A rental firm needs a fixed-wing electric camera drone for customers who survey farmland, sites and coast. Customers rig it beside a van, fly it from rough grass and send it back, often with little care. It must fly for an hour and a half, show the ground and the horizon on every side, and bring its camera home unharmed from landings with no prepared strip. It carries nothing but the camera, and flies in dry weather only.

It leaves from the firm's own rail launcher. A finger 10 mm wide and 8 mm thick pulls it forward from below, and slips out backwards as the carriage stops. The drive must stay off until the rail is cleared. Whatever comes off for transport must go back on without tools.

The camera is given: a body 42 mm square and 45 mm long, a lens 34 mm across that stands 11 mm proud, and two M2.5 threads 24 mm apart in its back.

The maker is a small plastics and light-assembly shop. It has no lay-up room for composite laminates.

| Need | Target or limit |
|---|---|
| Yearly volume | 120 |
| Take-off mass | 8.5 kg at most |
| Endurance | 1.5 h, at a mean draw of 250 W |
| Supply | 22.2 V, for the firm's chargers |
| Cruise | at least 14 m/s |
| Span, rigged | 3.6 m at most |
| Van bay, for the largest stowed piece | 2.5 × 1.35 × 0.6 m |
| Load on the camera's mount | 0.5 kg |
| View | horizon to straight down, all round |
| Acceleration | 4 g at launch and in a pull-up |
| Air temperature | −10 to +40 °C |

## Design

## What ninety minutes and a grass landing ask for
A 22 Ah pack with a fifth held back gives 22.2 × 22 × 0.8 / 250 = 1.56 h. It weighs 2.5 kg. My tally of all pieces is about 9.8 kg, above the limit, so I size loads for that: 9.8 × 9.81 × 4 = 385 N of lift at 4 g.

Landing speed sets the wing. With 1.8 m² and a lift coefficient of 1.2 it stalls near 8.5 m/s. A 0.8 m² wing would stall near 12.8 m/s and land with 2.25 times the energy. For control and tail loads I take 20 m/s, a pressure of 245 Pa.

## Propeller behind, tail on two booms
A propeller in the nose would sweep across the camera's forward view. A flying wing saves the tail, but has no tail arm to trim flaps. I choose a pusher between two booms, ahead of an inverted V tail.

The propeller is 711 mm across. At 16 m/s and 10 N of thrust its ideal efficiency is about 96%, against 90% for a 400 mm one, and endurance has little to spare. The booms stand 960 mm apart, which leaves over 90 mm between blade tip and boom socket. Upright, a blade would reach 178 mm below the skid, so an index sensor lets the controller park it level for landing.

## Where the wing comes apart
A one-piece wing won't enter the van. A joint beside the pod would take about 95 N·m and put the booms on the loose panels. I set it 600 mm out, beyond the booms, with outer wings 1 m long. Each carries 385 × 0.44 / 1.8 = 94 N at 0.45 m, or 42 N·m.

A 30 × 29 mm carbon joiner has a section modulus of 336 mm³, so it sees 126 MPa at the joint. Nearer the pod its sleeve doubles the section, and 95 N·m gives about 146 MPa. A dowel 235 mm behind the joiner sets the incidence. A sprung slider holds a grooved pin, and a finger frees it through 2.5 mm.

## Skins without laminating
At 120 a year, metre-long injection moulds don't pay. ABS sheet formed over simple tools does: 0.8 mm on the pod, 0.5 mm on the wings. Forming needs open shapes that release, so the skins split along the leading edge, where formed strips back the seam.

Ribs, webs and stringers are laser-cut from ABS too. Plywood ribs would hardly shrink, while half a metre of ABS shrinks 500 × 85e-6 × 30 = 1.3 mm in the cold. Carbon tubes in the wings and fins are bonded at the root only and slide elsewhere. Plywood stays in the pod's frame. Shapes with sockets, hinges and hollows are printed in PA12. Most of the few metal pieces are turned.

## Booms and belly
At full ruddervator a fin of 0.15 m² takes 245 × 0.15 × 0.7 = 26 N. One metre ahead, at the rear boom fitting, that gives 26 N·m and 56 MPa in a 35 × 34 mm tube.

A printed skid takes the landing, with a heel under each boom's tail. The skid's keel is bonded into two bulkheads and holds the launcher's hook, a recess 12 mm wide and 10 mm high. The launch force of 385 N on the 10 × 8 mm finger is 4.8 MPa.

## A camera that hides
A fixed turret low enough to see the horizon would land first. A window in the pod would narrow the view. So the turret rides on a lead screw stage: a curved door rolls aside within the pod, and the turret drops 80 mm. The lens axis then lies 21 mm below the skid. Stowed, the turret is above the shut door.

## Force at each axis
- **Propeller:** cruise at 3,600 rpm needs at most 250 W / 377 rad/s = 0.66 N·m. The motor gives 1.8 rated and 2.8 peak, which draws 56 A through a 60 A controller. Its two ball bearings take the thrust.
- **Ailerons:** 245 Pa × 0.056 m² × 0.098 m × 0.3 = 0.40 N·m, against 0.52 rated.
- **Ruddervators:** 0.21 N·m by the same sum, against 0.35. The 8 × 7 mm pushrods, 0.88 m from ball to ball, buckle near 105 N if the tube's stiffness is 100 GPa; the servo stalls at 62 N.
- **Flaps:** 88 Pa × 0.042 m² × 0.127 m × 0.4 = 0.19 N·m at 12 m/s, against 0.22, so they serve launch and approach only. Lowered, they hang below the line from skid to heels. A radar altimeter has them raised at 1 m, and 35° takes 0.07 s.
- **Camera lift:** 0.5 kg on the mount and an estimated 0.3 kg of turret need 8 N, against 20. In a 4 g pull-up it is 31 N, below the 40 N peak, and the screw locks itself.
- **Pan and tilt:** 0.05 N·m rated holds 0.5 kg up to 10 mm off balance in level flight; at 4 g the 0.1 N·m peak allows 5 mm. The camera's middle lies 9 mm off the pan axis, so 0.5 kg there brings 20 N × 9 mm = 0.18 N·m at launch. On the other side the tilt motor has 40 g at 27 mm and the yoke about 22 g at 26 mm, which would still leave 0.11 N·m. Four steel counterweights on the yoke's leg, 28 g in all at 43.5 mm, bring it down to 0.06 N·m. With the 150 g camera it is 0.06 N·m the other way.
- **Door:** about 20 g at 0.12 m needs 0.02 N·m, against 0.33.

Seven like servos work the surfaces and the door.

## Leads kept apart
The battery sits in the nose for balance. Its leads and the speed controller keep to the right, and the compass to the left. The arming plug is on the right wing root, about 700 mm ahead of the propeller. It cuts the motor and leaves the servos live. A twelve-way slip ring feeds the turret, and slack loops follow its lift. Each wing's leads end in a keyed plug at the joint.

## Building and mending
The plywood frame is fitted out while open. Ribs, tubes and booms follow, then the centre wing's skins, the pod's shells over their edges, and the tail. Outer wings are built apart.

Two thumb screws open the hatch and four free the nose for a change of battery, screwed covers reach the wing and tail servos, and hinge rods draw out so that a broken surface can be changed.

## Check against the brief
- **Volume, 120:** tooling suits it; not costed.
- **Mass:** missed, at an estimated 9.8 kg. 1.3 kg must come off the airframe: at 8.5 kg a 1.5 m² wing would still stall near 8.7 m/s, but it saves only 0.3 m² × 2 × 0.5 mm × 1.05 g/cm³ = 0.3 kg of skin, so ribs, pod and tail must be lightened too.
- **Endurance:** 1.56 h on paper at 250 W; to be tested, since the extra mass costs power.
- **Supply:** met, 22.2 V.
- **Cruise:** the propeller's pitch speed is 18 m/s; to be tested.
- **Span:** met, 3.20 m against 3.6 m.
- **Van bay:** met, 2.26 × 1.20 × 0.54 m with the propeller level and the joiner drawn out, which is 1.6 m long. The bay is 2.5 × 1.35 × 0.6 m.
- **Rigging without tools:** met for the wings and joiner, and for the nose, which must come off if the battery travels apart. Screws for a key would miss it there, so the nose has thumb screws like the hatch's.
- **Grass landings:** the camera lies inside the pod above its shut door; to be tested.
- **Launcher:** the finger fits. That the motor stays off until the rail is cleared isn't shown: the autopilot's start condition has to be set and tested.
- **Camera load:** tilt torque suffices if balanced within 5 mm. With the full 0.5 kg the pan motor holds at launch on paper, if the load's middle lies within 1.5 mm of the camera's along the tilt axis; this and the stiffness are to be tested. The given camera fits its cradle, with a 37 mm hole for the lens and two screws 24 mm apart.
- **View:** missed aft under power, where the blades cross about 18° either side of the tail at the horizon; met there in glides only. Clear elsewhere. For views aft the autopilot parks the propeller level in short glides, with its blades 0.2 m above the lens axis. At 16 m/s and 10 N of drag, 10 s of glide cost 160 m × 10 N / 96 N = 17 m of height, and the parked blades add to that. The restart in the air is to be tested. The firm hasn't yet said whether glides will do; if not, the propeller or the camera must move.
- **4 g:** to be tested. Where the joiner ends, 71 N at 0.37 m would put about 285 MPa into the outer wing's 16 × 15 mm spar if it worked without the skins. I estimate first buckling of the centre wing's skins at 4.3 to 5.3 g. The test must reach 1.5 × 4 = 6 g without a break, the usual factor for aircraft, and at 40 °C, where ABS is softer. As the skins buckle before that, a sum must first show that the buckled wing still carries 6 g; otherwise they need closer stringers or thicker sheet.
- **Temperature:** the sliding tubes have room. Outside the root ribs, 425 mm of centre wing shrinks 1.1 mm in the cold, and they have 2 mm. The battery's capacity at −10 °C is to be tested. Endurance has 4% to spare and a cold pack loses more, so it must be warmed before flight or enlarged.

Some weak spots stay open. Full ruddervator in level cruise would leave only an estimated 1.5 to 1.8 times before the centre wing's skins buckle. So the autopilot gives the full 25° only up to 12 m/s, and above that cuts it with the square of the speed, to 14° at 16 m/s. The pod shell's crease at the middle bulkhead needs watching in the load test, and a strip bonded behind it if it buckles. The skid is bonded, so a worn one is a workshop job; I have to ask the firm if that suits it.

The model that follows doesn't have the lighter airframe yet. That comes next, with its load test, and both hold up release.

design.py (build123d, millimetres) builds the pieces and their assembly, and ends with product, the parts list, where each made piece names the folder of its shop programs. Its other words: bodies: what moves as one, the first standing still; joins: how the copies of a body hold; joints: a tree, each at 0 in the pose drawn; after: joints that move first; stops: copies that meet at the end of a range; loops: pins that close a linkage; springs: their two ends; cables: drawn only; order: each copy with the way it comes from, and how far; show: about six seconds of the product at work; stands: false if it is held, hung or bolted down; carries: the load of its use; yearly: how many are made in a year; spec: the ratings, loads, sizes and flows of such a product; drives: what moves each axis; tools: tool points with their payload; balances: it walks, flies, swims or balances. Part 1 of 5:

FILE: design.py
"""Twin-boom pusher camera aircraft. +x runs along the left wing, +y aft from the nose, z up from the centre wing's chord plane."""

import math
from functools import cache

from build123d import *


POD_WALL, ROOT_WALL, HATCH_WALL, WING_WALL, FIN_WALL = 0.8, 0.6, 0.4, 0.5, 0.4
NOSE_WALL, PRINT_WALL, CAP_WALL, LIP_WALL, FAIRING_WALL = 1, 0.8, 1.2, 1.2, 0.9
SEAM, TOP_SEAM, BOND, PAINT_T = 0.09, 0.1, 0.12, 0.08  # half a seam, the same round the upper shell, a glue line, and room for paint
SEAT, SET = 0.3, 0.4  # play of a printed seat, and of one whose part is set on a gauge while its glue cures
PLY, FRONT_PLY, FIRE_PLY, RIM = 3, 6, 5, 7
EDGE, RUN_OUT = 0.9, 0.6  # half the thickness of a trailing edge, and how far the skins are formed past it
# The ribs, webs and stringers of wings and fins are ABS like their skins, and each carbon tube in them is bonded at its root only, so each panel grows as one when it warms.
WEB_T, RIB_T, ROOT_RIB_T, BOOM_RIB_T, END_RIB_T, FORMERS = 1.5, 1.5, 3, 2, 3, (267, 359, 558)
# Stringers: name, length, and height at the inner and the outer end; then the shares of the chord at which they lie under each skin
STRINGER_T, STRINGER_START = 1, 18
LOWER_STRINGER, UPPER_STRINGER = ("Stringer", 936, 6.5, 3), ("Upper stringer", 936, 9, 3)
SHORT_STRINGERS = [(f"Short stringer {letter}", length, high, high) for letter, length, high in (("A", 245, 4), ("B", 268, 4), ("C", 292, 4), ("D", 316, 5))]
WING_SHARES, RIB_A_SHARES = {1: (0.13, 0.255, 0.35, 0.465, 0.6), -1: (0.2, 0.4, 0.62)}, {1: (0.175, 0.215, 0.3, 0.405, 0.53), -1: (0.27, 0.335, 0.51)}
CENTRE_SHARES = {1: (0.14, 0.22, 0.3, 0.375, 0.45, 0.52, 0.59, 0.66, 0.73, 0.805, 0.88), -1: (0.17, 0.28, 0.37, 0.45, 0.52, 0.585, 0.65, 0.71, 0.77, 0.83, 0.89)}
# The centre wing's torsion box is closed by a rear web, and by a wedge between the skins: how far ahead of the trailing edge it begins and ends, and its slopes above and below
CENTRE_WEB_Y, WEDGE, WEDGE_SLOPES = 1208, (9, 1), (0.195, 0.137)
STRIP_WALL, CENTRE_LAP, WING_LAP, FIN_LAP = 0.5, (-9, 10), (-6, 7), (-4, 4)  # the heights between which a nose strip backs the seam of two skins

# Pod: y, half width, top, bottom, height of the widest line
POD = [(0, 0, -16, -16, -16), (10, 24, 3, -36, -16), (40, 52, 26, -53, -14), (110, 88, 57, -68, -9), (220, 120, 87, -78, -3), (400, 147, 113, -84, 0),
       (700, 158, 113, -75, 0), (1000, 140, 87, -47, 0), (1280, 102, 48, -13, 0)]
# Raised back: y, half width, top
BACK = [(340, 46, 90), (420, 70, 123), (520, 90, 153), (700, 102, 183), (900, 102, 199), (1100, 95, 203), (1280, 84, 198)]
# Centre wing: x, leading edge, height above and depth below the chord
CENTRE = [(60, 268, 80, 64), (150, 345, 75, 58), (300, 474, 67, 48), (440, 594, 59, 39), (520, 657, 55, 35), (600, 690, 52, 32), (680, 698, 49, 30)]
# Boom fairing: y, half width, top, depth
NACELLE = [(900, 20, 38, 4), (1000, 28, 45, 11), (1100, 32, 46, 15), (1200, 33, 46, 16), (1340, 32, 44, 16)]
NOSE_JOINT, TRAIL, HATCH_Z = 295, 1255, 120
ROOT_X, PANEL_X = 175, 600  # root rib and wing joint
# The centre wing's skins ramp down between these x, by a pod shell and a glue line, and run on under it; the gap takes up the formings' tolerance, and is filled
JOGGLE, JOGGLE_DEPTH, JOGGLE_GAP, JOGGLE_LAP, LAP_SHARE = (170, 173), ROOT_WALL + 0.18, 1, 10, 0.995
SHELL_X = JOGGLE[0] - JOGGLE_GAP

# Outer wing and fin: leading edge, trailing edge, height above and depth below the chord
PANEL, DIHEDRAL, WING_HINGE = 1000, 2, 0.75
WING_ROOT, WING_TIP = (690, TRAIL, 52, 32), (757, 1072, 18, 15)
WING_SKIN, WING_RIBS = (8, 965), (200, 375, 575, 780)
FLAP, AILERON, HINGE_EYES = (60, 393.5), (402.5, 969), (398, 640)  # along the hinge line
BOOM_X, BOOM_Z, BOOM_D, BOOM_ENDS = 480, 20, 35, (838, 2036)
FIN_RISE, FIN_HINGE = 41, 0.7
FIN = BOOM_X / math.cos(math.radians(FIN_RISE))
FIN_ROOT, FIN_TIP = (2000, 2265, 12, 12), (1995, 2205, 9, 9)
FIN_SKIN, FIN_RIBS, RUDDER = (38, 588), (225, 410), (35, 587)
FIN_EYES = (212, 422)  # the fin's middle hinges
END_GAP, EYE_FLOAT, SPAR_FLOAT = 2.5, 1.2, 5  # room for tolerance, warmth and cold at a surface's end, beside an eye, and beyond a spar
WING_FLOAT, FIN_FLOAT, TUBE_FLOAT = 6, 4, 2  # room beyond a hinge rod, which its head holds at the root, and at each end of the centre wing's tubes; 35 K of cold leave some of it
SHROUD, LIP, HINGE_D = 0.012, 9, 3  # the skins stop this share of the chord ahead of a hinge
WING_WEB, FIN_WEB = 26.5, 15.5  # rear spars, ahead of the hinge lines

# Carbon tubes: outside, inside; joiner and sleeves are bought ground, as a matched set
JOINER, SLEEVE, MAIN_SPAR, REAR_SPAR, FIN_SPAR, LONGERON, PUSHROD = (30, 29), (31, 30.1), (16, 15), (10, 9), (8, 7), (8, 7), (8, 7)
BOOM = (BOOM_D, 34)
JOINER_AT, JOINER_REACH, DOWEL_AT, SPAR_AT, FIN_SPAR_Y = (815, 8), 200, (1050, -6), (855, 2), 2070

# Pod frame
BULKHEADS = (313, 525, 840)
FRONT_FACE = BULKHEADS[0] - FRONT_PLY / 2
DECK_Z, DECK_HALF, TAB = 32, 85, 30
LONGERON_AT = (66, DECK_Z - LONGERON[0] / 2)
BOOM_RIBS, FITTING_Y, FITTING_L, FITTING_PEGS = (BOOM_X - 28.5, BOOM_X + 28.5), (856, 1100), 12, (-8, 16)
NOSE_SCREW_Y, NOSE_SCREWS, EYE_Y = 283, (-0.29, -0.14, 0.14, 0.29), 240
THUMB_AT = (53, 107)
BUMPER_Y, BUMPER_TURN = 1190, 0.76  # they rest on the launcher's carriage
KNEE_REACH, KNEE_TOE, KNEE_TOP, KNEE_TAB = 9, 5, 16, (6, 12)  # a knee backs each: how far it runs ahead of it, its depth there, its top, and its tab's z and height

# Belly skid, with its keel and the recessed hook for a rail launcher's finger
SKID_T, SKID_W, SKID_RING, SKID_END, SKID_SHOULDER = 2, 38, 128, 856, 44
KEEL_T, KEEL_W, KEEL_ENDS, KEEL_TOP = 2, 16, (464, BULKHEADS[2] + PLY / 2), -24
KEEL_NOSE, KEEL_HOLES = -72, [(504, -62, 30, 22), (568, -52, 56, 32), (645, -51, 70, 30), (803, -45, 44, 20)]  # y, z, length and height
HOOK_Y, HOOK_L, HOOK_TOP = 732, 64, -59

# Wing latch and plug
LATCH_Y, LATCH_TRAVEL, PIN_D, GROOVE_D, SLIDER_T, PLUG_AT, PLUG = 900, 2.5, 8, 4.6, 4.76, (945, 5), (22, 9, 12)
SLIDER_W, SLIDER_ENDS, BUTTON_W, BUTTON_END = 18, (-14, 10), 6, -35
SPRING_D, SPRING_WIRE, SPRING_FITTED, SPRING_FREE = 4.4, 0.4, 16, 21
DOWEL_D, DOWEL_L, DOWEL_TIP = 7.938, 39, (5.5, 3)
DOWEL_SLOT, DOWEL_BLOCK, DOWEL_REACH, JOINER_TIP, SLEEVE_STOP = (10, 8.2), (14.4, 13), 26, 5, 12

# Servos and linkages
SERVO, SERVO_AXIS, SERVO_LUG, SERVO_RISE = (34, 30, 10), 7.5, 19, 6.4
ARM, ARM_FACE, ARM_T, BALL_HALF, LINK_THREAD = 16, 18.5, 3, 4.5, (8, 19)
LINK_PLANE = ARM_FACE + ARM_T + BALL_HALF
AILERON_HORN, FLAP_HORN, RUDDER_HORN = 25, 13, 17
AILERON_LINK, FLAP_LINK, RUDDER_LINK = 679, FLAP[0] - BALL_HALF, -13  # along the hinge lines
AILERON_SERVO, FLAP_SERVO, RUDDER_SERVO = 95, 120, (-6, 1300, -7)
COVER, COVER_SCREWS = (66, 52), (58, 44)
SOCKET_END, SOCKET_FLOOR, SOCKET_SCREWS = 1332, -14, (32, 54)
COLLAR, NECK, NECK_W = 14, 10, 42.4
CRUSH_TUBE, CRUSH_L = (5, 3.2), 43  # the tail bolt is tightened to 1 N m on this tube, which stands proud of the neck
GUARD_X, GUARD_DEPTH, GUARD_T, GUARD_TAB = 12, 19, 3, 20
TAIL_R, TAIL_FRONT, TAIL_JOINT, TAIL_END = 32, 1965, 2150, 2264

THRUST_Z, PROP_D, PROP_ANGLE, PROP_HUB = 91, 711, 42, (36, 11)
MOUNT_L, MOUNT_D, MOUNT_BORE, FLANGE_D, FLANGE_T, FLANGE_PCD, MOUNT_FLOOR = 36, 43, 40, 56, 3, 50, 4
MOTOR_D, MOTOR_L, MOTOR_PCD, PROP_PCD, PILOT_D = 87, 30, 30, 23, 10
CAP_D, CAP_T, CAP_H, DOME_D, DOME_R, MOUNT_PILOT = 34, 3, 12, 14, 6, 16
# Blade of 12 inches pitch: radius, chord, pitch angle, how far the middle of the chord trails
BLADE = [(12, 24, 12, 0), (50, 42, 29, 0), (95, 60, 27, 0), (145, 66, 18.5, 0), (200, 58, 13.5, 1), (255, 44, 11, 3), (305, 29, 9, 5), (340, 16, 8, 7), (PROP_D / 2, 6, 8, 8)]

# A tray sunk into the top of the right wing root holds the speed controller's fins in the airstream, and the arming plug where a hand reaches it from the nose
POWER_X, POWER_Y, POWER_OPENING, POWER_FLANGE, POWER_FLOOR, POWER_T = -202, 654, (32, 148, 4), 6, 64.5, 2
ESC_Y, ESC, ESC_SCREWS, ESC_FINS, ARMING_Y = 678, (34, 70, 14), 84, (24, 56, 16), 598

# Probe in the left leading edge
PROBE_AT, PROBE_ENDS, PROBE_D, PROBE_BORE, PROBE_HOLE = (442, 8), (512, 660), 11.112, 6.2, 11.3

# Payload and electrics
BATTERY, BATTERY_AT, STRAPS, TRAY_BOLTS = (91, 207, 63), (176, -36), (125, 215), (116, (-26, 12))
PAD, PAD_GAP = (80, 36, 12), 8  # foam behind the pack takes up its tolerance in length; stuck to the front wall instead, it trims the balance aft
BATTERY_SOCKET, XT60, XT90, PLUG_DEPTH = (-91, 30), (9, 17, 16), (11, 22, 16), 8  # the two sizes keep battery plug and arming plug apart
# The camera's turret lies behind a door for launch and landing, and is lowered in flight until the lens sees the horizon under the skid.
CAMERA_X, CAMERA_Y, TILT_Z, LIFT = -9, 400, -27.5, 80
BARREL_R, TURRET_D, WELL_D, WELL_HOLE, WELL_RAMP = 37.5, 100, 104, 114, (-82.7, 2)  # the ramp round the well's mouth: the height at which it ends, and its run to one of rise
STAGE, STAGE_SLIDER, STAGE_ENDS = (24, 20), (14, 44), (6, 9)  # width and depth; the raised slider's lower and upper end; the blocks below and above
# The door rolls aside within the pod, about a servo's shaft, between the well's collar and the lips of its frame.
DOOR_Z, DOOR_R, DOOR_T, DOOR_PLAY, DOOR_HALF, DOOR_SWING = 39, 120, 1.2, 0.4, 56, 56
DOOR_ENDS, SPOKE_Y, SPOKE_T = (CAMERA_Y - 58, CAMERA_Y + 60), CAMERA_Y + 53, 3
DOOR_SERVO = -SERVO_AXIS, SPOKE_Y + SPOKE_T + ARM_T + ARM_FACE, DOOR_Z
ALTIMETER_AT, ALTIMETER = (50.5, 680), (20, 24, 8)  # under the deck; it sees the ground through the shell
GIMBAL_D, GIMBAL_L, STATOR_PCD, ROTOR_PCD, CAMERA_HALF, CAMERA_BACK = 28, 20, 19, 16, 21, 25
DAMPER, CAMERA_DAMPERS, PILOT_Y, PILOT_DAMPERS = (10, 12), (64, 64), 740, (70, 80)
BOARD, BOARD_R, BOARD_Y, BOARD_HOLES, SPACER = (80, 110, 1.6), 3, 610, (72, 102), 10
BOARD_PLUGS = {"battery": (-25, -34), "motor": (-25, 34), "gimbal": (22, -42), "autopilot": (10, 49), "radio": (31, 38),
               "left wing": (18, 40), "right wing": (0, 40), "left tail": (18, 31), "right tail": (0, 31)}

HANG = 143.15


# Curves and sections

def steps(a, b, count):
    return [a + (b - a) * k / count for k in range(count + 1)]


def blend(a, b, share):
    return [p + (q - p) * share for p, q in zip(a, b)]


def solve(error, low, high):
    """Where a rising function passes zero."""
    for _ in range(30):
        low, high = ((low + high) / 2, high) if error((low + high) / 2) < 0 else (low, (low + high) / 2)
    return low


def fair(rows):
    """A natural cubic spline through rows, as a function of their first column."""
    xs, columns = [r[0] for r in rows], list(zip(*rows))[1:]
    hs = [b - a for a, b in zip(xs, xs[1:])]
    bends = []
    for ys in columns:
        lead, load = [0], [0]
        for i in range(1, len(hs)):
            pivot = 2 * (hs[i - 1] + hs[i]) - hs[i - 1] * lead[-1]
            lead.append(hs[i] / pivot)
            load.append((6 * ((ys[i + 1] - ys[i]) / hs[i] - (ys[i] - ys[i - 1]) / hs[i - 1]) - hs[i - 1] * load[-1]) / pivot)
        bend = [0]
        for p, q in zip(lead[::-1], load[::-1]):
            bend.insert(0, q - p * bend[0])
        bends.append(bend)

    def value(x):
        i = min(max(sum(k <= x for k in xs) - 1, 0), len(hs) - 1)
        b = (x - xs[i]) / hs[i]
        a = 1 - b
        return [a * ys[i] + b * ys[i + 1] + ((a ** 3 - a) * m[i] + (b ** 3 - b) * m[i + 1]) * hs[i] ** 2 / 6 for ys, m in zip(columns, bends)]
    return value


POD_CURVE, BACK_CURVE, CENTRE_CURVE, NACELLE_CURVE = fair([(math.sqrt(y), *r) for y, *r in POD]), fair(BACK), fair(CENTRE), fair(NACELLE)


def oval(half, top, bottom, mid, full, a):
    """A point (x, z) of a section; a runs from -1 at the keel over 0 at the crown to 1. full: 2 is an ellipse, (above, below)."""
    s, c = -math.sin(math.pi * a), math.cos(math.pi * a)
    n = full[c < 0]
    r = (abs(s) ** n + abs(c) ** n) ** (-1 / n)
    return half * r * s, mid + r * c * (top - mid if c > 0 else mid - bottom)


def foil(lead, trail, up, low, a):
    """A point (y, z) of a wing section with NACA four-digit thickness; a runs from -1 at the upper trailing edge over 0 at the nose to 1."""
    t = a * a
    h = 2.969 * abs(a) - 1.26 * t - 3.516 * t ** 2 + 2.843 * t ** 3 - 1.036 * t ** 4
    return lead + (trail - lead) * t, up * h + EDGE * t if a < 0 else -low * h - EDGE * t


def pod_at(y, a):
    return oval(*POD_CURVE(math.sqrt(y)), (2.2, 2.2), a)


def back_at(y, a):
    half, top = BACK_CURVE(y)
    x, z = oval(half, top, 4, 30, (3.4, 2), a)
    return x * (1.06 - 0.12 * (z - 30) / (top - 30)), z


def nacelle_at(y, a):
    half, top, depth = NACELLE_CURVE(y)
    return oval(half, top, -depth, 0, (2.6, 4), a)


def centre_at(x, a):
    lead, up, low = CENTRE_CURVE(x)
    return foil(lead, TRAIL, up, low, a)


def wing_at(u, a):
    return foil(*blend(WING_ROOT, WING_TIP, u / PANEL), a)


def fin_at(u, a):
    return foil(*blend(FIN_ROOT, FIN_TIP, u / FIN), a)


def inward(shape, s, a):
    """The inward normal within the section at s, and how fast the surface moves that way along s."""
    (u0, v0), (u1, v1), (u2, v2), (u3, v3) = shape(s, a - 0.001), shape(s, a + 0.001), shape(s - 0.1, a), shape(s + 0.1, a)
    run = math.hypot(u1 - u0, v1 - v0)
    nu, nv = (v0 - v1) / run, (u1 - u0) / run
    return nu, nv, ((u3 - u2) * nu + (v3 - v2) * nv) / 0.2


def inset(shape, s, a, depth, thick=0):
    """The point that lies depth under the surface; a square-cut plate of that thickness stays under it on both faces."""
    (u, v), (nu, nv, slope) = shape(s, a), inward(shape, s, a)
    d = depth * math.hypot(1, slope) + thick / 2 * abs(slope)
    return u + nu * d, v + nv * d


def ring(shape, y, depth=0, thick=0, count=32):
    points = [Vector(*inset(shape, y, a, depth, thick)) for a in steps(-1, 1, count)[:-1]]
    return Wire([Edge.make_spline(points, periodic=True, parameters=list(range(count + 1)))])


def profile(shape, s, depth=0, end=1.0, thick=0, past=0, count=40):
    """A wing section as far back as that share of the chord; past draws its rear edge out."""
    points = [Vector(*inset(shape, s, a, depth, thick)) for a in steps(-math.sqrt(end), math.sqrt(end), count)]
    rear = shape(s, math.sqrt(end))[0] + past
    points[0], points[-1] = Vector(rear, points[0].Y), Vector(rear, points[-1].Y)
    return Wire([Edge.make_spline(points, parameters=list(range(count + 1))), Edge.make_line(points[-1], points[0])])


def share_at(shape, s, y):
    return (y - shape(s, 0)[0]) / (shape(s, 1)[0] - shape(s, 0)[0])


def height(shape, s, y, side):
    """z of the upper (1) or lower (-1) surface of a wing."""
    return shape(s, -side * math.sqrt(share_at(shape, s, y)))[1]


def across(y):
    """The plane of a section at y: its X is x, its Y is z, and its Z points forward."""
    return Plane.XZ.offset(-y)


def along(x):
    """The plane of a rib at x: its X is y, its Y is z, and its Z points to the left."""
    return Plane.YZ.offset(x)


def round_body(shape, ys, depth=0):
    return Solid.make_loft([across(y) * ring(shape, y, depth) for y in ys])


def wing_body(shape, stations, depth=0, end=1.0, past=0):
    return Solid.make_loft([along(s) * profile(shape, s, depth, end, past=past) for s in stations], ruled=len(stations) == 2)


def slab(x0, x1, y0, y1, z0, z1):
    return Solid.make_box(x1 - x0, y1 - y0, z1 - z0, Plane((x0, y0, z0)))


def bar(d, start, end):
    way = Vector(end) - Vector(start)
    return Solid.make_cylinder(d / 2, way.length, Plane(start, z_dir=way))


def bore(d, start, end, lead=0.4):
    """A hole from start to end with a lead-in at start."""
    return bar(d, start, end).fuse(Solid.make_cone(d / 2 + lead, d / 2, lead, Plane(start, z_dir=Vector(end) - Vector(start))))


def on_pod(y, a):
    """The tangent plane of the pod's skin, Z outward."""
    (x, z), (nx, nz, slope) = pod_at(y, a), inward(pod_at, y, a)
    return Plane((x, y, z), z_dir=(-nx, slope, -nz))


def hinge_plane(shape, span, share):
    """X runs along the hinge line, which lies half way between the skins."""
    root, tip = (Vector(u, *blend(shape(u, -math.sqrt(share)), shape(u, math.sqrt(share)), 0.5)) for u in (0, span))
    return Plane(root, x_dir=tip - root, z_dir=(tip - root).cross(Vector(0, 1, 0)))


WING_AXIS, FIN_AXIS = hinge_plane(wing_at, PANEL, WING_HINGE), hinge_plane(fin_at, FIN, FIN_HINGE)
TIP_UP, FIN_UP = Rot(0, -DIHEDRAL, 0), Rot(0, FIN_RISE - 180, 0)
HULL_YS = steps(NOSE_JOINT - 25, TRAIL + 15, 20)


# Formed skins

@cache
def back_body(depth):
    return round_body(back_at, steps(350, TRAIL + 9 + 3 * bool(depth), 20), depth)


@cache
def hull(depth):
    """Pod, raised back and wing roots as one body; with a depth, the room under their skin."""
    past = 3 * bool(depth)
    pod = round_body(pod_at, [HULL_YS[0] - past, *HULL_YS[1:-1], HULL_YS[-1] + past], depth)
    root = wing_body(centre_at, steps(70 - past, ROOT_X + 10 + past, 4), min(depth, ROOT_WALL), past=RUN_OUT)
    return pod.fuse(back_body(depth)).fuse(root, root.mirror(Plane.YZ))


@cache
def inner_wing(depth):
    """The centre wing with its boom fairing, and the lap that lies under the pod's shell; with a depth, the room under their skin."""
    past, (foot, crest) = 3 * bool(depth), (x - 0.8 * depth for x in JOGGLE)
    wing = wing_body(centre_at, steps(crest, PANEL_X + 10 + past, 15), depth, past=RUN_OUT)
    lap = [along(x) * profile(centre_at, x, JOGGLE_DEPTH + depth, LAP_SHARE + depth / 1500) for x in steps(foot - 30, foot, 2)]
    ramp = Solid.make_loft([lap[-1], along(crest) * profile(centre_at, crest, depth, past=RUN_OUT)], ruled=True)
    return wing.fuse(Pos(BOOM_X, 0, 0) * round_body(nacelle_at, steps(905 + past, TRAIL + 9 + past, 8), depth)).fuse(ramp, Solid.make_loft(lap))


def skin(outer, room, within):
    with BuildPart() as part:
        add(outer & within)
        add(room, mode=Mode.SUBTRACT, clean=False)
    return part.part


def pod_box(z0, z1, seam=SEAM):
    return slab(-SHELL_X, SHELL_X, NOSE_JOINT + seam, TRAIL - seam, z0, z1)


def inner_box(side):
    return slab(SHELL_X - JOGGLE_LAP, PANEL_X - SEAM, 0, TRAIL, *sorted((side * SEAM, side * 100)))


NOSE_SPOTS, EYE_SPOT = [on_pod(NOSE_SCREW_Y, a) for a in NOSE_SCREWS], on_pod(EYE_Y, 0)
NOSE_HOLES = [(spot, 4.5) for spot in NOSE_SPOTS if spot.origin.X > 0] + [(EYE_SPOT, 5.5)]


@cache
def nose_body(depth):
    return round_body(pod_at, [r * r for r in steps(max(math.sqrt(depth), 0.5), math.sqrt(NOSE_JOINT + 12), 17)], depth)


@cache
def make_nose_shell_left():
    plain = skin(nose_body(0), nose_body(NOSE_WALL), slab(SEAM, ROOT_X, -1, NOSE_JOINT - SEAM, -150, 150))
    with BuildPart() as part:
        add(plain)
        add([bar(d, spot.offset(3).origin, spot.offset(-3).origin) for spot, d in NOSE_HOLES], mode=Mode.SUBTRACT)
    return part.part


def make_nose_shell_right():
    return mirror(make_nose_shell_left(), Plane.YZ)


def make_upper_shell():
    return skin(hull(0), hull(POD_WALL), pod_box(TOP_SEAM, HATCH_Z - TOP_SEAM, TOP_SEAM))


KEEL_GAP = CAMERA_Y + WELL_D / 2, KEEL_ENDS[1] + 1.5  # the keel's slot runs into the well's hole
KEEL_Y, KEEL_OPENING = sum(KEEL_GAP) / 2, (KEEL_W + 0.6, KEEL_GAP[1] - KEEL_GAP[0], 1.3)


def make_lower_shell():
    shell = skin(hull(0), hull(POD_WALL), pod_box(-100, -SEAM))
    with BuildPart() as part:
        add(shell)
        with BuildSketch(Plane.XY.offset(HOOK_TOP)):  # openings for the turret and the keel
            with Locations((0, CAMERA_Y)):
                Circle(WELL_HOLE / 2)
            with Locations((0, KEEL_Y)):
                RectangleRounded(*KEEL_OPENING)
        extrude(amount=-30, mode=Mode.SUBTRACT)
    return part.part


def make_hatch():
    return skin(back_body(0), back_body(HATCH_WALL), pod_box(HATCH_Z + SEAM, 250))


@cache
def inner_upper_skin():
    return skin(inner_wing(0), inner_wing(WING_WALL), inner_box(1))


def make_inner_upper_skin_left():
    plain, (x, z) = inner_upper_skin(), PROBE_AT
    with BuildPart() as part:
        add(plain)
        add(bar(PROBE_HOLE, (x, PROBE_ENDS[0], z), (x, PROBE_ENDS[1], z)), mode=Mode.SUBTRACT)
    return part.part


def make_inner_upper_skin_right():
    plain = mirror(inner_upper_skin(), Plane.YZ)
    with BuildPart() as part:
        add(plain)
        with BuildSketch(Plane.XY.offset(POWER_FLOOR)):  # opening for the power tray
            with Locations((POWER_X, POWER_Y)):
                RectangleRounded(*POWER_OPENING)
        extrude(amount=15, mode=Mode.SUBTRACT)
    return part.part


SLIDER_X = PANEL_X - SEAM - END_RIB_T - 0.1 - SLIDER_T / 2
BUTTON_HOLE = 9


@cache
def make_inner_lower_skin_left():
    plain = skin(inner_wing(0), inner_wing(WING_WALL), inner_box(-1))
    with BuildPart() as part:
        add(plain)
        with Locations((SLIDER_X, LATCH_Y, BUTTON_END)):
            Cylinder(BUTTON_HOLE / 2, 20, mode=Mode.SUBTRACT)
    return part.part


def make_inner_lower_skin_right():
    return mirror(make_inner_lower_skin_left(), Plane.YZ)


WING_PANEL, FIN_PANEL = (wing_at, WING_SKIN, WING_HINGE, WING_WALL), (fin_at, FIN_SKIN, FIN_HINGE, FIN_WALL)


def panel_room(shape, ends, hinge, wall):
    return wing_body(shape, (ends[0] - 10, ends[1] + 10), wall, hinge + 0.06)


def panel_skin(shape, ends, hinge, wall, side):
    """Half of a tapered panel's skin, from the leading edge to the shroud over the control surface."""
    outer, room = wing_body(shape, ends, 0, hinge - SHROUD), panel_room(shape, ends, hinge, wall)
    return skin(outer, room, slab(-10, PANEL + 10, 0, TAIL_END + 50, *sorted((side * SEAM, side * 100))))


def servo_plane(s, ahead):
    """On the wing's lower skin, Z inward, X as near to the hinge line as the skin allows."""
    def spot(ds, dy):
        p = WING_AXIS.from_local_coords((s + ds, dy - ahead, 0))
        return Vector(p.X, p.Y, height(wing_at, p.X, p.Y, -1))
    x, y = spot(1, 0) - spot(-1, 0), spot(0, 1) - spot(0, -1)
    return Plane(spot(0, 0), x_dir=x, z_dir=x.cross(y))


BAY_OPENING = COVER[0] + 0.6, COVER[1] + 0.6, 4.3
SERVO_BAYS = [servo_plane(AILERON_LINK - LINK_PLANE, AILERON_SERVO), servo_plane(FLAP_LINK + LINK_PLANE, FLAP_SERVO)]


@cache
def make_outer_upper_skin_left():
    return panel_skin(*WING_PANEL, 1)


@cache
def make_outer_lower_skin_left():
    plain = panel_skin(*WING_PANEL, -1)
    with BuildPart() as part:
        add(plain)
        with BuildSketch(*SERVO_BAYS):  # servo openings
            RectangleRounded(*BAY_OPENING)
        extrude(amount=3, both=True, mode=Mode.SUBTRACT)
    return part.part


def make_outer_upper_skin_right():
    return mirror(make_outer_upper_skin_left(), Plane.YZ)


def make_outer_lower_skin_right():
    return mirror(make_outer_lower_skin_left(), Plane.YZ)


@cache
def make_fin_skin_a():
    """The inner skin of the left fin, and the outer one of the right."""
    return panel_skin(*FIN_PANEL, 1)


def make_fin_skin_b():
    return mirror(make_fin_skin_a(), Plane.XY)


# Nose strips, onto which both skins are bonded along their leading edge: section, ends, wall of the skins, lap, and number of lofted bays
CENTRE_NOSE = centre_at, (ROOT_X + 3, PANEL_X - 4), WING_WALL, CENTRE_LAP, 15
WING_NOSE = wing_at, (WING_SKIN[0] + LIP + 2, WING_SKIN[1] - LIP - 2), WING_WALL, WING_LAP, 1
FIN_NOSE = fin_at, (FIN_SKIN[0] + LIP + 2, FIN_SKIN[1] - LIP - 2), FIN_WALL, FIN_LAP, 1


def nose_plane(shape, ends, *_):
    """X runs from end to end of the leading edge, Y up and Z ahead."""
    root, tip = (Vector(s, *shape(s, 0)) for s in ends)
    return Plane(root, x_dir=tip - root, z_dir=(tip - root).cross(Vector(0, 0, 1)))


def strip_room(shape, ends, wall, lap, bays, depth=STRIP_WALL):
    return nose_plane(shape, ends).to_local_coords(wing_body(shape, steps(ends[0] - 40, ends[1] + 40, bays), wall + BOND + depth))


def nose_strip(shape, ends, wall, lap, bays):
    length = math.dist(*[(s, shape(s, 0)[0]) for s in ends])
    return skin(*[strip_room(shape, ends, wall, lap, bays, depth) for depth in (0, STRIP_WALL)], slab(0, length, *lap, -60, 10))


@cache
def centre_strip():
    return nose_strip(*CENTRE_NOSE)


def make_centre_strip_left():
    plain, (x, z) = centre_strip(), PROBE_AT
    with BuildPart() as part:
        add(plain)
        add(nose_plane(*CENTRE_NOSE).to_local_coords(bar(PROBE_HOLE, (x, PROBE_ENDS[0], z), (x, PROBE_ENDS[1], z))), mode=Mode.SUBTRACT)
    return part.part


def make_centre_strip_right():
    return mirror(centre_strip(), Plane.YZ)


@cache
def make_wing_strip_left():
    return nose_strip(*WING_NOSE)


def make_wing_strip_right():
    return mirror(make_wing_strip_left(), Plane.YZ)


def make_fin_strip():
    return nose_strip(*FIN_NOSE)



def plate(sketch, thick=PLY):
    with BuildPart() as part:
        extrude(sketch, amount=thick / 2, both=True, dir=(0, 0, 1))
    return part.part


def rib_window(shape, s, y0, y1):
    with BuildSketch() as window:
        Polygon(*[(y, height(shape, s, y, side) - side * RIM) for y, side in ((y0, -1), (y1, -1), (y1, 1), (y0, 1))], align=None)
        fillet(window.vertices(), 3)
    return window.sketch.face()


def behind_strip(shape, s, wall, lap, thick):
    """The y at which a rib begins that stands behind a nose strip."""
    def spot(u, a):
        return inset(shape, u, a, wall + BOND + STRIP_WALL + 0.2)
    return max(spot(u, solve(lambda a: z - spot(u, a)[1], -0.4, 0.4))[0] for z in lap for u in (s - thick / 2, s + thick / 2)) + 0.2


def lattice(shape, s, span, rim, struts, pads):
    """The windows that a rib's rim, struts (y at the top, y at the foot, width) and pads (y, z, diameter) leave within span."""
    top, foot = ([Vector(*inset(shape, s, side * math.sqrt(share_at(shape, s, y)), WING_WALL + BOND + rim)) for y in steps(*span, 16)] for side in (-1, 1))
    band = Face(Wire([Edge.make_spline(foot), Edge.make_line(foot[-1], top[-1]), Edge.make_spline(top), Edge.make_line(top[0], foot[0])]))
    with BuildSketch() as sketch:
        add(band)
        for y0, y1, width in struts:
            a, b = Vector(y0, height(shape, s, y0, 1)), Vector(y1, height(shape, s, y1, -1))
            with Locations((a + b) / 2):
                Rectangle((a - b).length + width, width, rotation=math.degrees(math.atan2(a.Y - b.Y, a.X - b.X)), mode=Mode.SUBTRACT)
        for y, z, d in pads:
            with Locations((y, z)):
                Circle(d / 2, mode=Mode.SUBTRACT)
    return [window for window in sketch.faces() if window.area > 90]


def posts(*ys, width=6):
    return [(y, y, width) for y in ys]


def crossed(*ys, width=4):
    """Two diagonals in each bay between the ys."""
    return [(*pair[::way], width) for pair in zip(ys, ys[1:]) for way in (1, -1)]


def notches_at(s, thick, stringers):
    """Where stringers cross the rib at s: y, z, lean, depth and width."""
    found = []
    for (_, length, inner, outer), line in stringers:
        at, way = (s - line.origin.X) / line.x_dir.X, Vector(1, 0, 0).cross(line.z_dir)
        if 0 < at < length:
            p = line.origin + line.x_dir * at
            found.append((p.Y, p.Z, math.degrees(math.atan2(way.Z, way.Y)), inner + (outer - inner) * at / length + 0.4, (STRINGER_T + thick * abs(line.z_dir.X)) / way.length + 0.4))
    return found


def rib(shape, s, wall, ends, thick, windows=None, holes=(), slots=(), tab=None, stringers=(), solid=()):
    """windows: span, rim and struts; holes: y, z, diameter; slots: y, z, width, height; tab: z and height of the tongue that enters a rear spar; solid: y, z and diameter of what the windows spare."""
    front, end = ends
    outline, notches = Face(profile(shape, s, wall + BOND, share_at(shape, s, end), thick)), notches_at(s, thick, stringers)
    pads = [*solid, *[(y, z, d + 10) for y, z, d in holes], *[(y, z, math.hypot(w, h) + 7) for y, z, w, h in slots], *[(y, z, 2 * depth + 8) for y, z, _, depth, _ in notches]]
    openings = lattice(shape, s, *windows, pads) if windows else []
    with BuildSketch() as sketch:
        add(outline)
        add(openings, mode=Mode.SUBTRACT)
        for y, z, d in holes:
            with Locations((y, z)):
                Circle(d / 2, mode=Mode.SUBTRACT)
        for y, z, w, h in slots:
            with Locations((y, z)):
                Rectangle(w, h, mode=Mode.SUBTRACT)
        for y, z, lean, depth, width in notches:
            with Locations((y, z)):
                Rectangle(2 * depth, width, rotation=lean, mode=Mode.SUBTRACT)
        with Locations((front, 0)):
            Rectangle(200, 200, align=(Align.MAX, Align.CENTER), mode=Mode.SUBTRACT)
        if tab:
            with Locations((end, tab[0])):
                Rectangle(2 * WEB_T, tab[1])
    return plate(sketch.sketch, thick)


def stringer_line(shape, share, side, ends):
    """X runs along the glue line under a wing's upper (1) or lower (-1) skin, and Y inward."""
    a, middle = -side * math.sqrt(share), sum(ends) / 2
    (root, tip), (nu, nv, slope) = (Vector(u, *inset(shape, u, a, WING_WALL + BOND)) for u in ends), inward(shape, middle, a)
    normal = Vector(-slope, nu, nv).normalized()
    hollow = max(WING_WALL + BOND - (p.Z - height(shape, p.X, p.Y, side)) * normal.Z for p in steps(root, tip, 8))
    return Plane(root + normal * max(hollow, 0), x_dir=tip - root, z_dir=(tip - root).cross(normal))


END_RIB_X = PANEL_X - SEAM - END_RIB_T / 2
INNER_BAY, OUTER_BAY = (ROOT_X + ROOT_RIB_T / 2, BOOM_RIBS[0] - BOOM_RIB_T / 2), (BOOM_RIBS[1] + BOOM_RIB_T / 2, END_RIB_X - END_RIB_T / 2)


def centre_stringer(share, side, right):
    """The longest that fits between root rib and boom rib; on the right, some begin beyond the power tray."""
    line, clear = stringer_line(centre_at, share, side, INNER_BAY), POWER_OPENING[0] / 2 + POWER_FLANGE - POWER_X
    at_tray = any(abs(centre_at(x, math.sqrt(share))[0] - POWER_Y) < POWER_OPENING[1] / 2 + POWER_FLANGE + 2 for x in (ROOT_X, clear))
    start, end = ((x - line.origin.X) / line.x_dir.X for x in (clear if right and side > 0 and at_tray else INNER_BAY[0], INNER_BAY[1]))
    size = max((size for size in SHORT_STRINGERS if size[1] < end - start - 2), key=lambda size: size[1])
    return size, line.shift_origin(line.origin + line.x_dir * (start + end - size[1]) / 2)


CENTRE_LINES = [{side: [centre_stringer(share, side, right) for share in shares] for side, shares in CENTRE_SHARES.items()} for right in (False, True)]
# Short stringers lie between the long ones where the joiner's end loads rib A.
WING_LINES = {side: [(size, stringer_line(wing_at, share, side, (start, start + size[1])))
                     for size, start, shares in ((long, STRINGER_START, WING_SHARES), (short, WING_RIBS[1] + 5 - short[1], RIB_A_SHARES)) for share in shares[side]]
              for side, long, short in ((1, UPPER_STRINGER, SHORT_STRINGERS[3]), (-1, LOWER_STRINGER, SHORT_STRINGERS[1]))}


def stringer(name, length, inner, outer):
    with BuildSketch() as sketch:
        Polygon((0, 0), (length, 0), (length, outer), (0, inner), align=None)
    return plate(sketch.sketch, STRINGER_T)


def make_stringer():
    return stringer(*LOWER_STRINGER)


def make_upper_stringer():
    return stringer(*UPPER_STRINGER)


def make_short_stringer_a():
    return stringer(*SHORT_STRINGERS[0])


def make_short_stringer_b():
    return stringer(*SHORT_STRINGERS[1])


def make_short_stringer_c():
    return stringer(*SHORT_STRINGERS[2])


def make_short_stringer_d():
    return stringer(*SHORT_STRINGERS[3])


TUBE_HOLES = [(*JOINER_AT, SLEEVE[0] + 0.2), (*DOWEL_AT, REAR_SPAR[0] + 0.2)]
PEG_D, PEG_AT, WEB_TAB, WEB_TAB_Z, BUSH = 3.2, [(-9.5, 20), (9.5, 20)], 6, 1.5, (34, 10, 38)  # the bush's diameter, length and flange


def centre_rib(x, end, thick, *more, **named):
    """It begins behind the nose strip."""
    return rib(centre_at, x, WING_WALL, (behind_strip(centre_at, x, WING_WALL, CENTRE_LAP, thick), end), thick, *more, **named)


def make_root_rib():
    """It begins where the swept skin lies near enough to its square-cut edge."""
    tabs = [(y, 0, PLY + 0.2, TAB + 0.2) for y in BULKHEADS[1:]]
    struts = [*posts(BULKHEADS[1], BULKHEADS[2], width=10), *posts(668, JOINER_AT[0] - 12, DOWEL_AT[0], width=4), *crossed(BULKHEADS[1], 668, JOINER_AT[0] - 12, width=4.5), *crossed(BULKHEADS[2], 950, DOWEL_AT[0]), *posts(1120, width=4)]
    return rib(centre_at, ROOT_X, WING_WALL, (445, 1220), ROOT_RIB_T, ((450, 1195), 4.5, struts), TUBE_HOLES, tabs)


def boom_rib(x):
    """A boom's fittings are bonded between two of them."""
    pegs = [(y, z, PEG_D + 0.2) for y in FITTING_Y for z in FITTING_PEGS]
    struts = [*posts(*FITTING_Y, width=FITTING_L + 2), *posts(JOINER_AT[0], width=14), *posts(735, DOWEL_AT[0], width=5), *crossed(JOINER_AT[0], FITTING_Y[0], 956, DOWEL_AT[0], FITTING_Y[1] - 6)]
    return centre_rib(x, 1215, BOOM_RIB_T, ((PROBE_ENDS[1] + 8, 1190), 4.5, struts), TUBE_HOLES + pegs)


def make_boom_rib():
    return boom_rib(BOOM_RIBS[0])


def make_outer_boom_rib():
    return boom_rib(BOOM_RIBS[1])


def former(x, *ys):
    """Holds the centre wing's section and its stringers; ys: its posts, besides those at the tubes."""
    windows = (centre_at(x, 0)[0] + 16, 1180), 4.5, posts(*ys, JOINER_AT[0], DOWEL_AT[0], width=5)
    return centre_rib(x, CENTRE_WEB_Y - RIB_T / 2 - 0.02, RIB_T, windows, TUBE_HOLES, tab=(WEB_TAB_Z, WEB_TAB), stringers=[*CENTRE_LINES[0][1], *CENTRE_LINES[0][-1]])


def make_former_a():
    return former(FORMERS[0], 560, 680, 920)


def make_former_b():
    return former(FORMERS[1], 680, 920)


def make_former_c():
    return former(FORMERS[2], 895, 975)


def make_end_rib():
    latch = [(LATCH_Y, 0, PIN_D + 1), *[(LATCH_Y + y, z, PEG_D + 0.2) for y, z in PEG_AT]]
    slots = [(*at, size[0] + 0.2, size[1] + 0.2) for at, size in ((PLUG_AT, PLUG), (DOWEL_AT, DOWEL_BLOCK))]
    struts = [*posts(JOINER_AT[0], width=8), *posts(LATCH_Y, width=30), *posts(DOWEL_AT[0], width=10), *posts(1120, width=4), *crossed(JOINER_AT[0] - 70, JOINER_AT[0], LATCH_Y - 10), *crossed(LATCH_Y + 10, 980, DOWEL_AT[0])]
    return rib(centre_at, END_RIB_X, WING_WALL, (centre_at(END_RIB_X, 0)[0] - 1, 1220), END_RIB_T, ((702, 1185), 4.5, struts), [(*JOINER_AT, BUSH[0] + SEAT), *latch], slots)


def centre_web(x0, x1):
    """Between two ribs; X runs along the span."""
    edges = [[(x, height(centre_at, x, CENTRE_WEB_Y + RIB_T / 2, side) - side * (WING_WALL * 1.03 + BOND)) for x in steps(x0 + BOND, x1 - BOND, 4)[::-side]] for side in (-1, 1)]
    with BuildSketch() as sketch:
        Polygon(*edges[0], *edges[1], align=None)
        for x in FORMERS:
            with Locations((x, WEB_TAB_Z)):
                Rectangle(RIB_T + 0.3, WEB_TAB + 0.3, mode=Mode.SUBTRACT)
    return plate(sketch.sketch, RIB_T)


def make_centre_web():
    return centre_web(*INNER_BAY)


def make_outer_centre_web():
    return centre_web(*OUTER_BAY)


# Trailing strips: the x between which each lies, and the wall of its skins
POD_WEDGE, INNER_WEDGE, OUTER_WEDGE = (110, 158, ROOT_WALL), (174, 446, WING_WALL), (514, 599, WING_WALL)


def wedge_section(wall):
    """y counts from the trailing edge."""
    return [(-y, side * (EDGE + (y + RUN_OUT) * WEDGE_SLOPES[side < 0] - wall * 1.02 - BOND)) for side in (-1, 1) for y in WEDGE[::-side]]


def trailing_strip(x0, x1, wall):
    with BuildPart() as part:
        with BuildSketch(Plane.YZ):
            Polygon(*wedge_section(wall), align=None)
        extrude(amount=(x1 - x0) / 2, both=True)
    return part.part


def make_pod_trailing_strip():
    return trailing_strip(*POD_WEDGE)


def make_inner_trailing_strip():
    return trailing_strip(*INNER_WEDGE)


def make_outer_trailing_strip():
    return trailing_strip(*OUTER_WEDGE)


def rib_t(u):
    """Wing rib A takes the end of the joiner."""
    return BOOM_RIB_T if u == JOINER_REACH else RIB_T


def web_at(axis, web, u):
    """Where the rib at u meets a rear spar: distance along the hinge line, and the y and z at which the rib ends."""
    s = (u + (web + WEB_T / 2) * axis.y_dir.X) / axis.x_dir.X
    p = axis.from_local_coords((s, -web - WEB_T / 2, 0))
    return s, p.Y - rib_t(u) / 2 * abs(axis.x_dir.Y) - 0.02, p.Z


def wing_rib(u):
    _, end, z = web_at(WING_AXIS, WING_WEB, u)
    front, holes = behind_strip(wing_at, u, WING_WALL, WING_LAP, rib_t(u)), [(*SPAR_AT, MAIN_SPAR[0] + 0.2)]
    struts = [*posts(SPAR_AT[0], width=10), *posts(*steps(SPAR_AT[0], end, 3)[1:-1])]
    if u == JOINER_REACH:
        holes.append((JOINER_AT[0], JOINER_AT[1] / math.cos(math.radians(DIHEDRAL)) - u * math.tan(math.radians(DIHEDRAL)), SLEEVE[0] + 0.3))
        struts = [*posts(JOINER_AT[0], SPAR_AT[0], width=8), *crossed(front + 10, JOINER_AT[0], SPAR_AT[0] + 10, *steps(SPAR_AT[0], end, 3)[1:], width=3.5)]
    return rib(wing_at, u, WING_WALL, (front, end), rib_t(u), ((front + 12, end - 7), 10 if u == JOINER_REACH else 5, struts), holes, tab=(z, WEB_TAB), stringers=[*WING_LINES[1], *WING_LINES[-1]])


def make_wing_rib_a():
    return wing_rib(WING_RIBS[0])


def make_wing_rib_b():
    return wing_rib(WING_RIBS[1])


def make_wing_rib_c():
    return wing_rib(WING_RIBS[2])


def make_wing_rib_d():
    return wing_rib(WING_RIBS[3])


def make_sleeve_stop():
    """A foam plug in a wing's sleeve keeps the joiner in the middle, and gives way as the centre wing shrinks in the cold."""
    with BuildSketch() as sketch:
        Circle(SLEEVE[1] / 2 - 0.1)
        Circle(5, mode=Mode.SUBTRACT)
    return plate(sketch.sketch, SLEEVE_STOP)


def fin_rib(u):
    _, end, z = web_at(FIN_AXIS, FIN_WEB, u)
    holes = [(FIN_SPAR_Y, 0, FIN_SPAR[0] + 0.2), *[(FIN_SPAR_Y + dy, 0, d) for dy, d in ((-44, 9), (-30, 11), (-15, 11), (16, 11), (32, 10), (48, 9))]]
    return rib(fin_at, u, FIN_WALL, (behind_strip(fin_at, u, FIN_WALL, FIN_LAP, RIB_T), end), RIB_T, holes=holes, tab=(z, WEB_TAB))


def make_fin_rib_a():
    return fin_rib(FIN_RIBS[0])


def make_fin_rib_b():
    return fin_rib(FIN_RIBS[1])


def rear_spar(shape, axis, web, wall, ends, ribs, slots=(), holes=()):
    """X along the hinge line, Y up."""
    def edge(s, side):
        p = axis.from_local_coords((s, WEB_T / 2 - web, 0))
        return s, height(shape, p.X, p.Y, side) - p.Z - side * (wall * 1.01 + BOND)
    with BuildSketch() as sketch:
        Polygon(*[edge(s, -1) for s in steps(*ends, 4)], *[edge(s, 1) for s in steps(*ends[::-1], 4)], align=None)
        for u in ribs:
            with Locations((web_at(axis, web, u)[0] - WEB_T / 2 * axis.x_dir.Y, 0)):
                Rectangle(rib_t(u) + 0.8, WEB_TAB + 0.3, mode=Mode.SUBTRACT)
        for s, z, w, h in slots:
            with Locations((s, z)):
                Rectangle(w, h, mode=Mode.SUBTRACT)
        for s, length, width in holes:
            with Locations((s, 0)):
                SlotOverall(length, width, mode=Mode.SUBTRACT)
    return plate(sketch.sketch, WEB_T)


EYE_T, EYE_H, FIN_EYE_T, FIN_EYE_H = 4, 8, 3, 6.4
FLAP_EYE, FLAP_FOOT, FLAP_GAP, HUB_D = 43, 46, 0.6, 7  # the flap's inner hinge: its place on the hinge line, its foot, the flap's end play, and the hub round the rod


def make_wing_rear_spar():
    slots = [(FLAP_LINK, 8, 16, 17), *[(s, 0, EYE_T + 0.2, EYE_H + 0.2) for s in (FLAP_EYE, *HINGE_EYES)]]
    return rear_spar(wing_at, WING_AXIS, WING_WEB, WING_WALL, (22, 962), WING_RIBS, slots, [(135, 110, 28), (258, 80, 25), (345, 70, 22), (500, 130, 19), (720, 110, 15), (870, 120, 11)])


def make_fin_rear_spar():
    slots = [(s, 0, FIN_EYE_T + 0.2, FIN_EYE_H + 0.2) for s in FIN_EYES]
    return rear_spar(fin_at, FIN_AXIS, FIN_WEB, FIN_WALL, (42, 579), FIN_RIBS, slots, [(125, 140, 6), (320, 150, 5), (500, 120, 4)])


COAMING_Z = HATCH_Z - SEAM - PLY
FIREWALL_Y = TRAIL - FIRE_PLY / 2

def pod_outline(y, depth, thick, top):
    """Pod and raised back together, under their skin and below top."""
    faces = [Face(ring(shape, y, depth, thick)) for shape in (pod_at, back_at) if shape is pod_at or y > BACK[1][0]]
    with BuildSketch() as outline:
        add(faces)
        with Locations((0, top)):
            Rectangle(2 * ROOT_X, 200, align=(Align.CENTER, Align.MIN), mode=Mode.SUBTRACT)
    return outline.sketch


def bulkhead(y, thick, top, windows, holes=(), slots=(), ears=False):
    """windows: the x of both side edges and the z of lower and upper edge, cut no nearer to the skin than a rim; holes: x, z, diameter; slots: x, z, width, height."""
    outline, inner = pod_outline(y, POD_WALL + BOND, thick, top), pod_outline(y, 11, 0, top - 10)
    with BuildSketch() as openings:
        for x0, x1, z0, z1 in windows:
            with Locations(((x0 + x1) / 2, (z0 + z1) / 2)):
                RectangleRounded(x1 - x0, z1 - z0, 4)
        if windows:
            add(inner, mode=Mode.INTERSECT)
    with BuildSketch() as sketch:
        add(outline)
        if ears:
            Rectangle(2 * ROOT_X - ROOT_RIB_T, TAB + 30)
            Rectangle(2 * ROOT_X + ROOT_RIB_T, TAB)
        if windows:
            add(openings.sketch, mode=Mode.SUBTRACT)
        for x, z, d in [*holes, *[(side * LONGERON_AT[0], LONGERON_AT[1], LONGERON[0] + 0.2) for side in (1, -1)]]:
            with Locations((x, z)):
                Circle(d / 2, mode=Mode.SUBTRACT)
        for x, z, w, h in slots:
            with Locations((x, z)):
                Rectangle(w, h, mode=Mode.SUBTRACT)
    return plate(sketch.sketch, thick)


def pairs(x, *rest):
    return [(x, *rest), (-x, *rest)]


def corners(w, h):
    return [(sx * w / 2, sy * h / 2) for sx in (1, -1) for sy in (1, -1)]


def circle_of(d, count=4, start=45):
    return [(d / 2 * math.cos(math.radians(start + 360 * k / count)), d / 2 * math.sin(math.radians(start + 360 * k / count))) for k in range(count)]


DECK_TABS = pairs(30, DECK_Z + PLY / 2, TAB + 0.2, PLY + 0.2)
SIDE_WINDOWS = [(80, 160, -80, 16), (-160, -80, -80, 16)]
TRAY_HOLES = [p for z in TRAY_BOLTS[1] for p in pairs(TRAY_BOLTS[0] / 2, z)]
FLANGE_HOLES = circle_of(FLANGE_PCD)


STAGE_SCREWS = [(0, STAGE_SLIDER[0] - LIFT - STAGE_ENDS[0] / 2), (0, STAGE_SLIDER[1] + STAGE_ENDS[1] / 2)]
KEEL_SLOT = 0, KEEL_TOP + 0.1 - 50, KEEL_W + SEAT, 100


def make_front_bulkhead():
    """Carries the battery's tray ahead, and the camera's lift behind."""
    slots = [(*BATTERY_SOCKET, XT60[0] + SEAT, XT60[1] + SEAT), *[(x, z + 0.7, w, h + 1.4) for x, z, w, h in DECK_TABS]]  # a laser cuts no narrower slot in this plate
    return bulkhead(BULKHEADS[0], FRONT_PLY, HATCH_Z, [(12, 120, 44, 110), (-120, -12, 44, 110), (-20, 20, STAGE_SCREWS[1][1] + 11, 110), (12, 47, -62, 20), (-47, -12, -62, 20), *SIDE_WINDOWS], [(*p, 3.4) for p in TRAY_HOLES + STAGE_SCREWS], slots)


def make_middle_bulkhead():
    """It stands on the keel, as the spar bulkhead does."""
    windows = [(-140, 140, DECK_Z + 4, 120), (17, 68, -58, 8), (-68, -17, -58, 8), *SIDE_WINDOWS]
    return bulkhead(BULKHEADS[1], PLY, COAMING_Z, windows, slots=[(0, DECK_Z + 5, 2 * DECK_HALF + 0.4, 10), KEEL_SLOT], ears=True)


def make_spar_bulkhead():
    return bulkhead(BULKHEADS[2], PLY, COAMING_Z, [(-140, 140, 44, 120), (17, 68, -40, 12), (-68, -17, -40, 12), *SIDE_WINDOWS], slots=[*DECK_TABS, KEEL_SLOT], ears=True)


MOTOR_LEAD_AT, GROMMET = (-46, 62), (12, 16, 18.5)  # bore, groove and rim
KNEE_X = pod_at(BUMPER_Y, -BUMPER_TURN)[0]


def make_firewall():
    """Its slots vent the pod."""
    holes = [(0, THRUST_Z, MOUNT_BORE - 1), *[(x, THRUST_Z + z, 3.4) for x, z in FLANGE_HOLES], *pairs(*THUMB_AT, 5.5), (*MOTOR_LEAD_AT, GROMMET[1])]
    tabs = pairs(KNEE_X, KNEE_TAB[0], PLY + 0.6, KNEE_TAB[1] + 0.2)  # a laser cuts no narrower slot in this plate
    return bulkhead(FIREWALL_Y, FIRE_PLY, HATCH_Z - SEAM, [], holes, [*[(x, 20, 9, 44) for x in steps(-48, 48, 6)], *tabs])


def make_bumper_knee():
    """Tabbed into the firewall and bonded to the lower shell, which it backs over a bumper; X runs aft."""
    def under(y):
        return inset(pod_at, y, solve(lambda a: inset(pod_at, y, a, POD_WALL + BOND)[0] - KNEE_X - PLY / 2, -1, -0.5), POD_WALL + BOND)[1]
    toe, heel = BUMPER_Y - KNEE_REACH, TRAIL - FIRE_PLY
    with BuildSketch() as sketch:
        Polygon((toe, under(toe)), (heel, under(heel)), (heel, KNEE_TOP), (toe, under(toe) + KNEE_TOE), align=None)
        with Locations((FIREWALL_Y, KNEE_TAB[0])):
            Rectangle(FIRE_PLY, KNEE_TAB[1])
    return plate(sketch.sketch)


DECK_ENDS = FRONT_FACE + FRONT_PLY, BULKHEADS[2] - PLY / 2
PILOT_SPOTS = [(x, PILOT_Y + y) for x, y in corners(*PILOT_DAMPERS)]
SPACER_SPOTS = [(x, BOARD_Y + y) for x, y in corners(*BOARD_HOLES)]


def make_deck():
    middle, length = sum(DECK_ENDS) / 2, DECK_ENDS[1] - DECK_ENDS[0]
    with BuildSketch() as sketch:
        with Locations((0, middle)):
            Rectangle(2 * DECK_HALF, length)
        with Locations(*[(x, FRONT_FACE) for x, *_ in DECK_TABS]):
            Rectangle(TAB, FRONT_PLY + length + PLY, align=(Align.CENTER, Align.MIN))
        with Locations(*PILOT_SPOTS, *SPACER_SPOTS):
            Circle(1.7, mode=Mode.SUBTRACT)
        with Locations((0, DECK_ENDS[0])):
            Rectangle(STAGE[0] + 2, 2 * STAGE[1] + 2, mode=Mode.SUBTRACT)
        for x, y, w, h in ((0, DECK_ENDS[0] + STAGE[1] + 20, 56, 48), (0, CAMERA_Y + 36, 86, 158), (0, BOARD_Y, 84, 84), (0, PILOT_Y, 76, 62), (0, 810, 76, 36), (-62, 400, 26, 140), (-62, 570, 26, 170), (-62, 745, 26, 150), (62, 610, 26, 84),
                           (0, 546, 52, 22), (0, 680, 52, 36), (62, 534, 26, 48), (63, 420, 22, 22), (63, 386, 24, 24), (63, 454, 24, 24), (64, 720, 18, 40), (62, 767, 24, 30), (62, 805, 22, 22)):
            with Locations((x, y)):
                RectangleRounded(w, h, 8, mode=Mode.SUBTRACT)
    return plate(sketch.sketch)


def back_plan(z, depth, end):
    """The raised back's outline at height z, depth under its skin, as far aft as end."""
    tip = solve(lambda y: inset(back_at, y, 0, depth)[1] - z, BACK[0][0], BACK[3][0])
    ys = [tip + (end - tip) * f ** 2 for f in steps(0, 1, 22)[1:]]
    side = [Vector(inset(back_at, y, solve(lambda a: inset(back_at, y, a, depth)[1] - z, -0.5, 0), depth)[0], y) for y in ys]
    points = [*side[::-1], Vector(0, tip), *(Vector(-p.X, p.Y) for p in side)]
    return Face(Wire([Edge.make_spline(points, parameters=list(range(len(points)))), Edge.make_line(points[-1], points[0])]))


HATCH_FRAME_Z, GASKET_T, TONGUE_Y = HATCH_Z + 2.5, 4, 478  # the shut hatch squeezes its soft gasket by 35%, with about 35 N


def hatch_ring(z, depth, width, front, end, bars=()):
    outer, inner = back_plan(z, depth, end), back_plan(z - 0.3 * width, depth + width, end - width)
    with BuildSketch() as opening:
        add(inner)
        with Locations((0, front)):
            Rectangle(2 * ROOT_X, 200, align=(Align.CENTER, Align.MAX), mode=Mode.SUBTRACT)
        for y in bars:
            with Locations((0, y)):
                Rectangle(2 * ROOT_X, width, mode=Mode.SUBTRACT)
    with BuildSketch() as sketch:
        add(outer)
        add(opening.sketch, mode=Mode.SUBTRACT)
    return sketch.sketch


def make_coaming():
    return plate(hatch_ring(HATCH_Z - SEAM, POD_WALL + 0.2, 10, TONGUE_Y - 9, TRAIL - FIRE_PLY))


def make_hatch_frame():
    return plate(hatch_ring(HATCH_FRAME_Z + PLY, HATCH_WALL + 0.2, 8, TONGUE_Y + 12, TRAIL, [930]))


def make_hatch_gasket():
    band = hatch_ring(HATCH_FRAME_Z + PLY, POD_WALL + 1.5, 5, TONGUE_Y - 14, TRAIL - 1)
    with BuildSketch() as sketch:
        add(band)
        Rectangle(2 * ROOT_X, 2 * (TONGUE_Y - 20), mode=Mode.SUBTRACT)
    return plate(sketch.sketch, GASKET_T)


def damped_plate(spacing, holes):
    with BuildSketch() as sketch:
        RectangleRounded(spacing[0] + 14, spacing[1] + 14, 7)
        for x, y, d in [*holes, *[(*p, 3.4) for p in corners(*spacing)]]:
            with Locations((x, y)):
                Circle(d / 2, mode=Mode.SUBTRACT)
    return plate(sketch.sketch)


SLIP_RING_D = 12.4


def make_camera_frame():
    return damped_plate(CAMERA_DAMPERS, [(0, 0, SLIP_RING_D + 0.2), *[(*p, 2.9) for p in circle_of(STATOR_PCD)], *[(*p, 16) for p in circle_of(50, start=0)]])


def make_avionics_tray():
    return damped_plate(PILOT_DAMPERS, [*pairs(31, 0, 13), *pairs(31, 20, 13), *pairs(31, -20, 13), *[(0, y, 24) for y in (-28, 0, 28)]])


# Printed nylon pieces

NOSE_PLAY = NOSE_WALL + 0.3


def make_nose_spine():
    """Laps the seam of the nose shells from inside, and takes the eye bolt."""
    band = nose_body(NOSE_WALL + BOND) & slab(-8, 8, 0, NOSE_SCREW_Y - 10, -150, 150)
    room = nose_body(NOSE_WALL + 2)
    with BuildPart() as part:
        add(band)
        add(room, mode=Mode.SUBTRACT)
        with BuildSketch(EYE_SPOT.offset(-NOSE_WALL - 0.6)):
            Circle(7)
        extrude(amount=-9)
        with BuildSketch(EYE_SPOT):
            Circle(3)
        extrude(amount=-12, mode=Mode.SUBTRACT)
    return part.part


def make_nose_ring():
    """Bonded into the shells; the nose slides over its spigot."""
    front, rear = NOSE_SCREW_Y - 9, FRONT_FACE
    spigot = round_body(pod_at, (front, NOSE_SCREW_Y, NOSE_JOINT + 1), NOSE_PLAY)
    flange = round_body(pod_at, (NOSE_JOINT + 0.4, (NOSE_JOINT + rear) / 2, rear), POD_WALL + BOND)
    room = round_body(pod_at, steps(front - 2, rear + 2, 3), NOSE_PLAY + 1.1)
    with BuildPart() as part:
        add(spigot)
        add(flange)
        add(room, mode=Mode.SUBTRACT)
        with BuildSketch(*[spot.offset(-NOSE_PLAY - 0.3) for spot in NOSE_SPOTS]):
            Circle(5.5)
        extrude(amount=-7)
        with BuildSketch(*NOSE_SPOTS):
            Circle(2.5)
        extrude(amount=-12, mode=Mode.SUBTRACT)
    return part.part


PAD_STOP, STOP_T, STOP_RIBS, TRAY_FLOOR = BATTERY_AT[0] + BATTERY[1] / 2 + PAD_GAP, 2, 10, 2
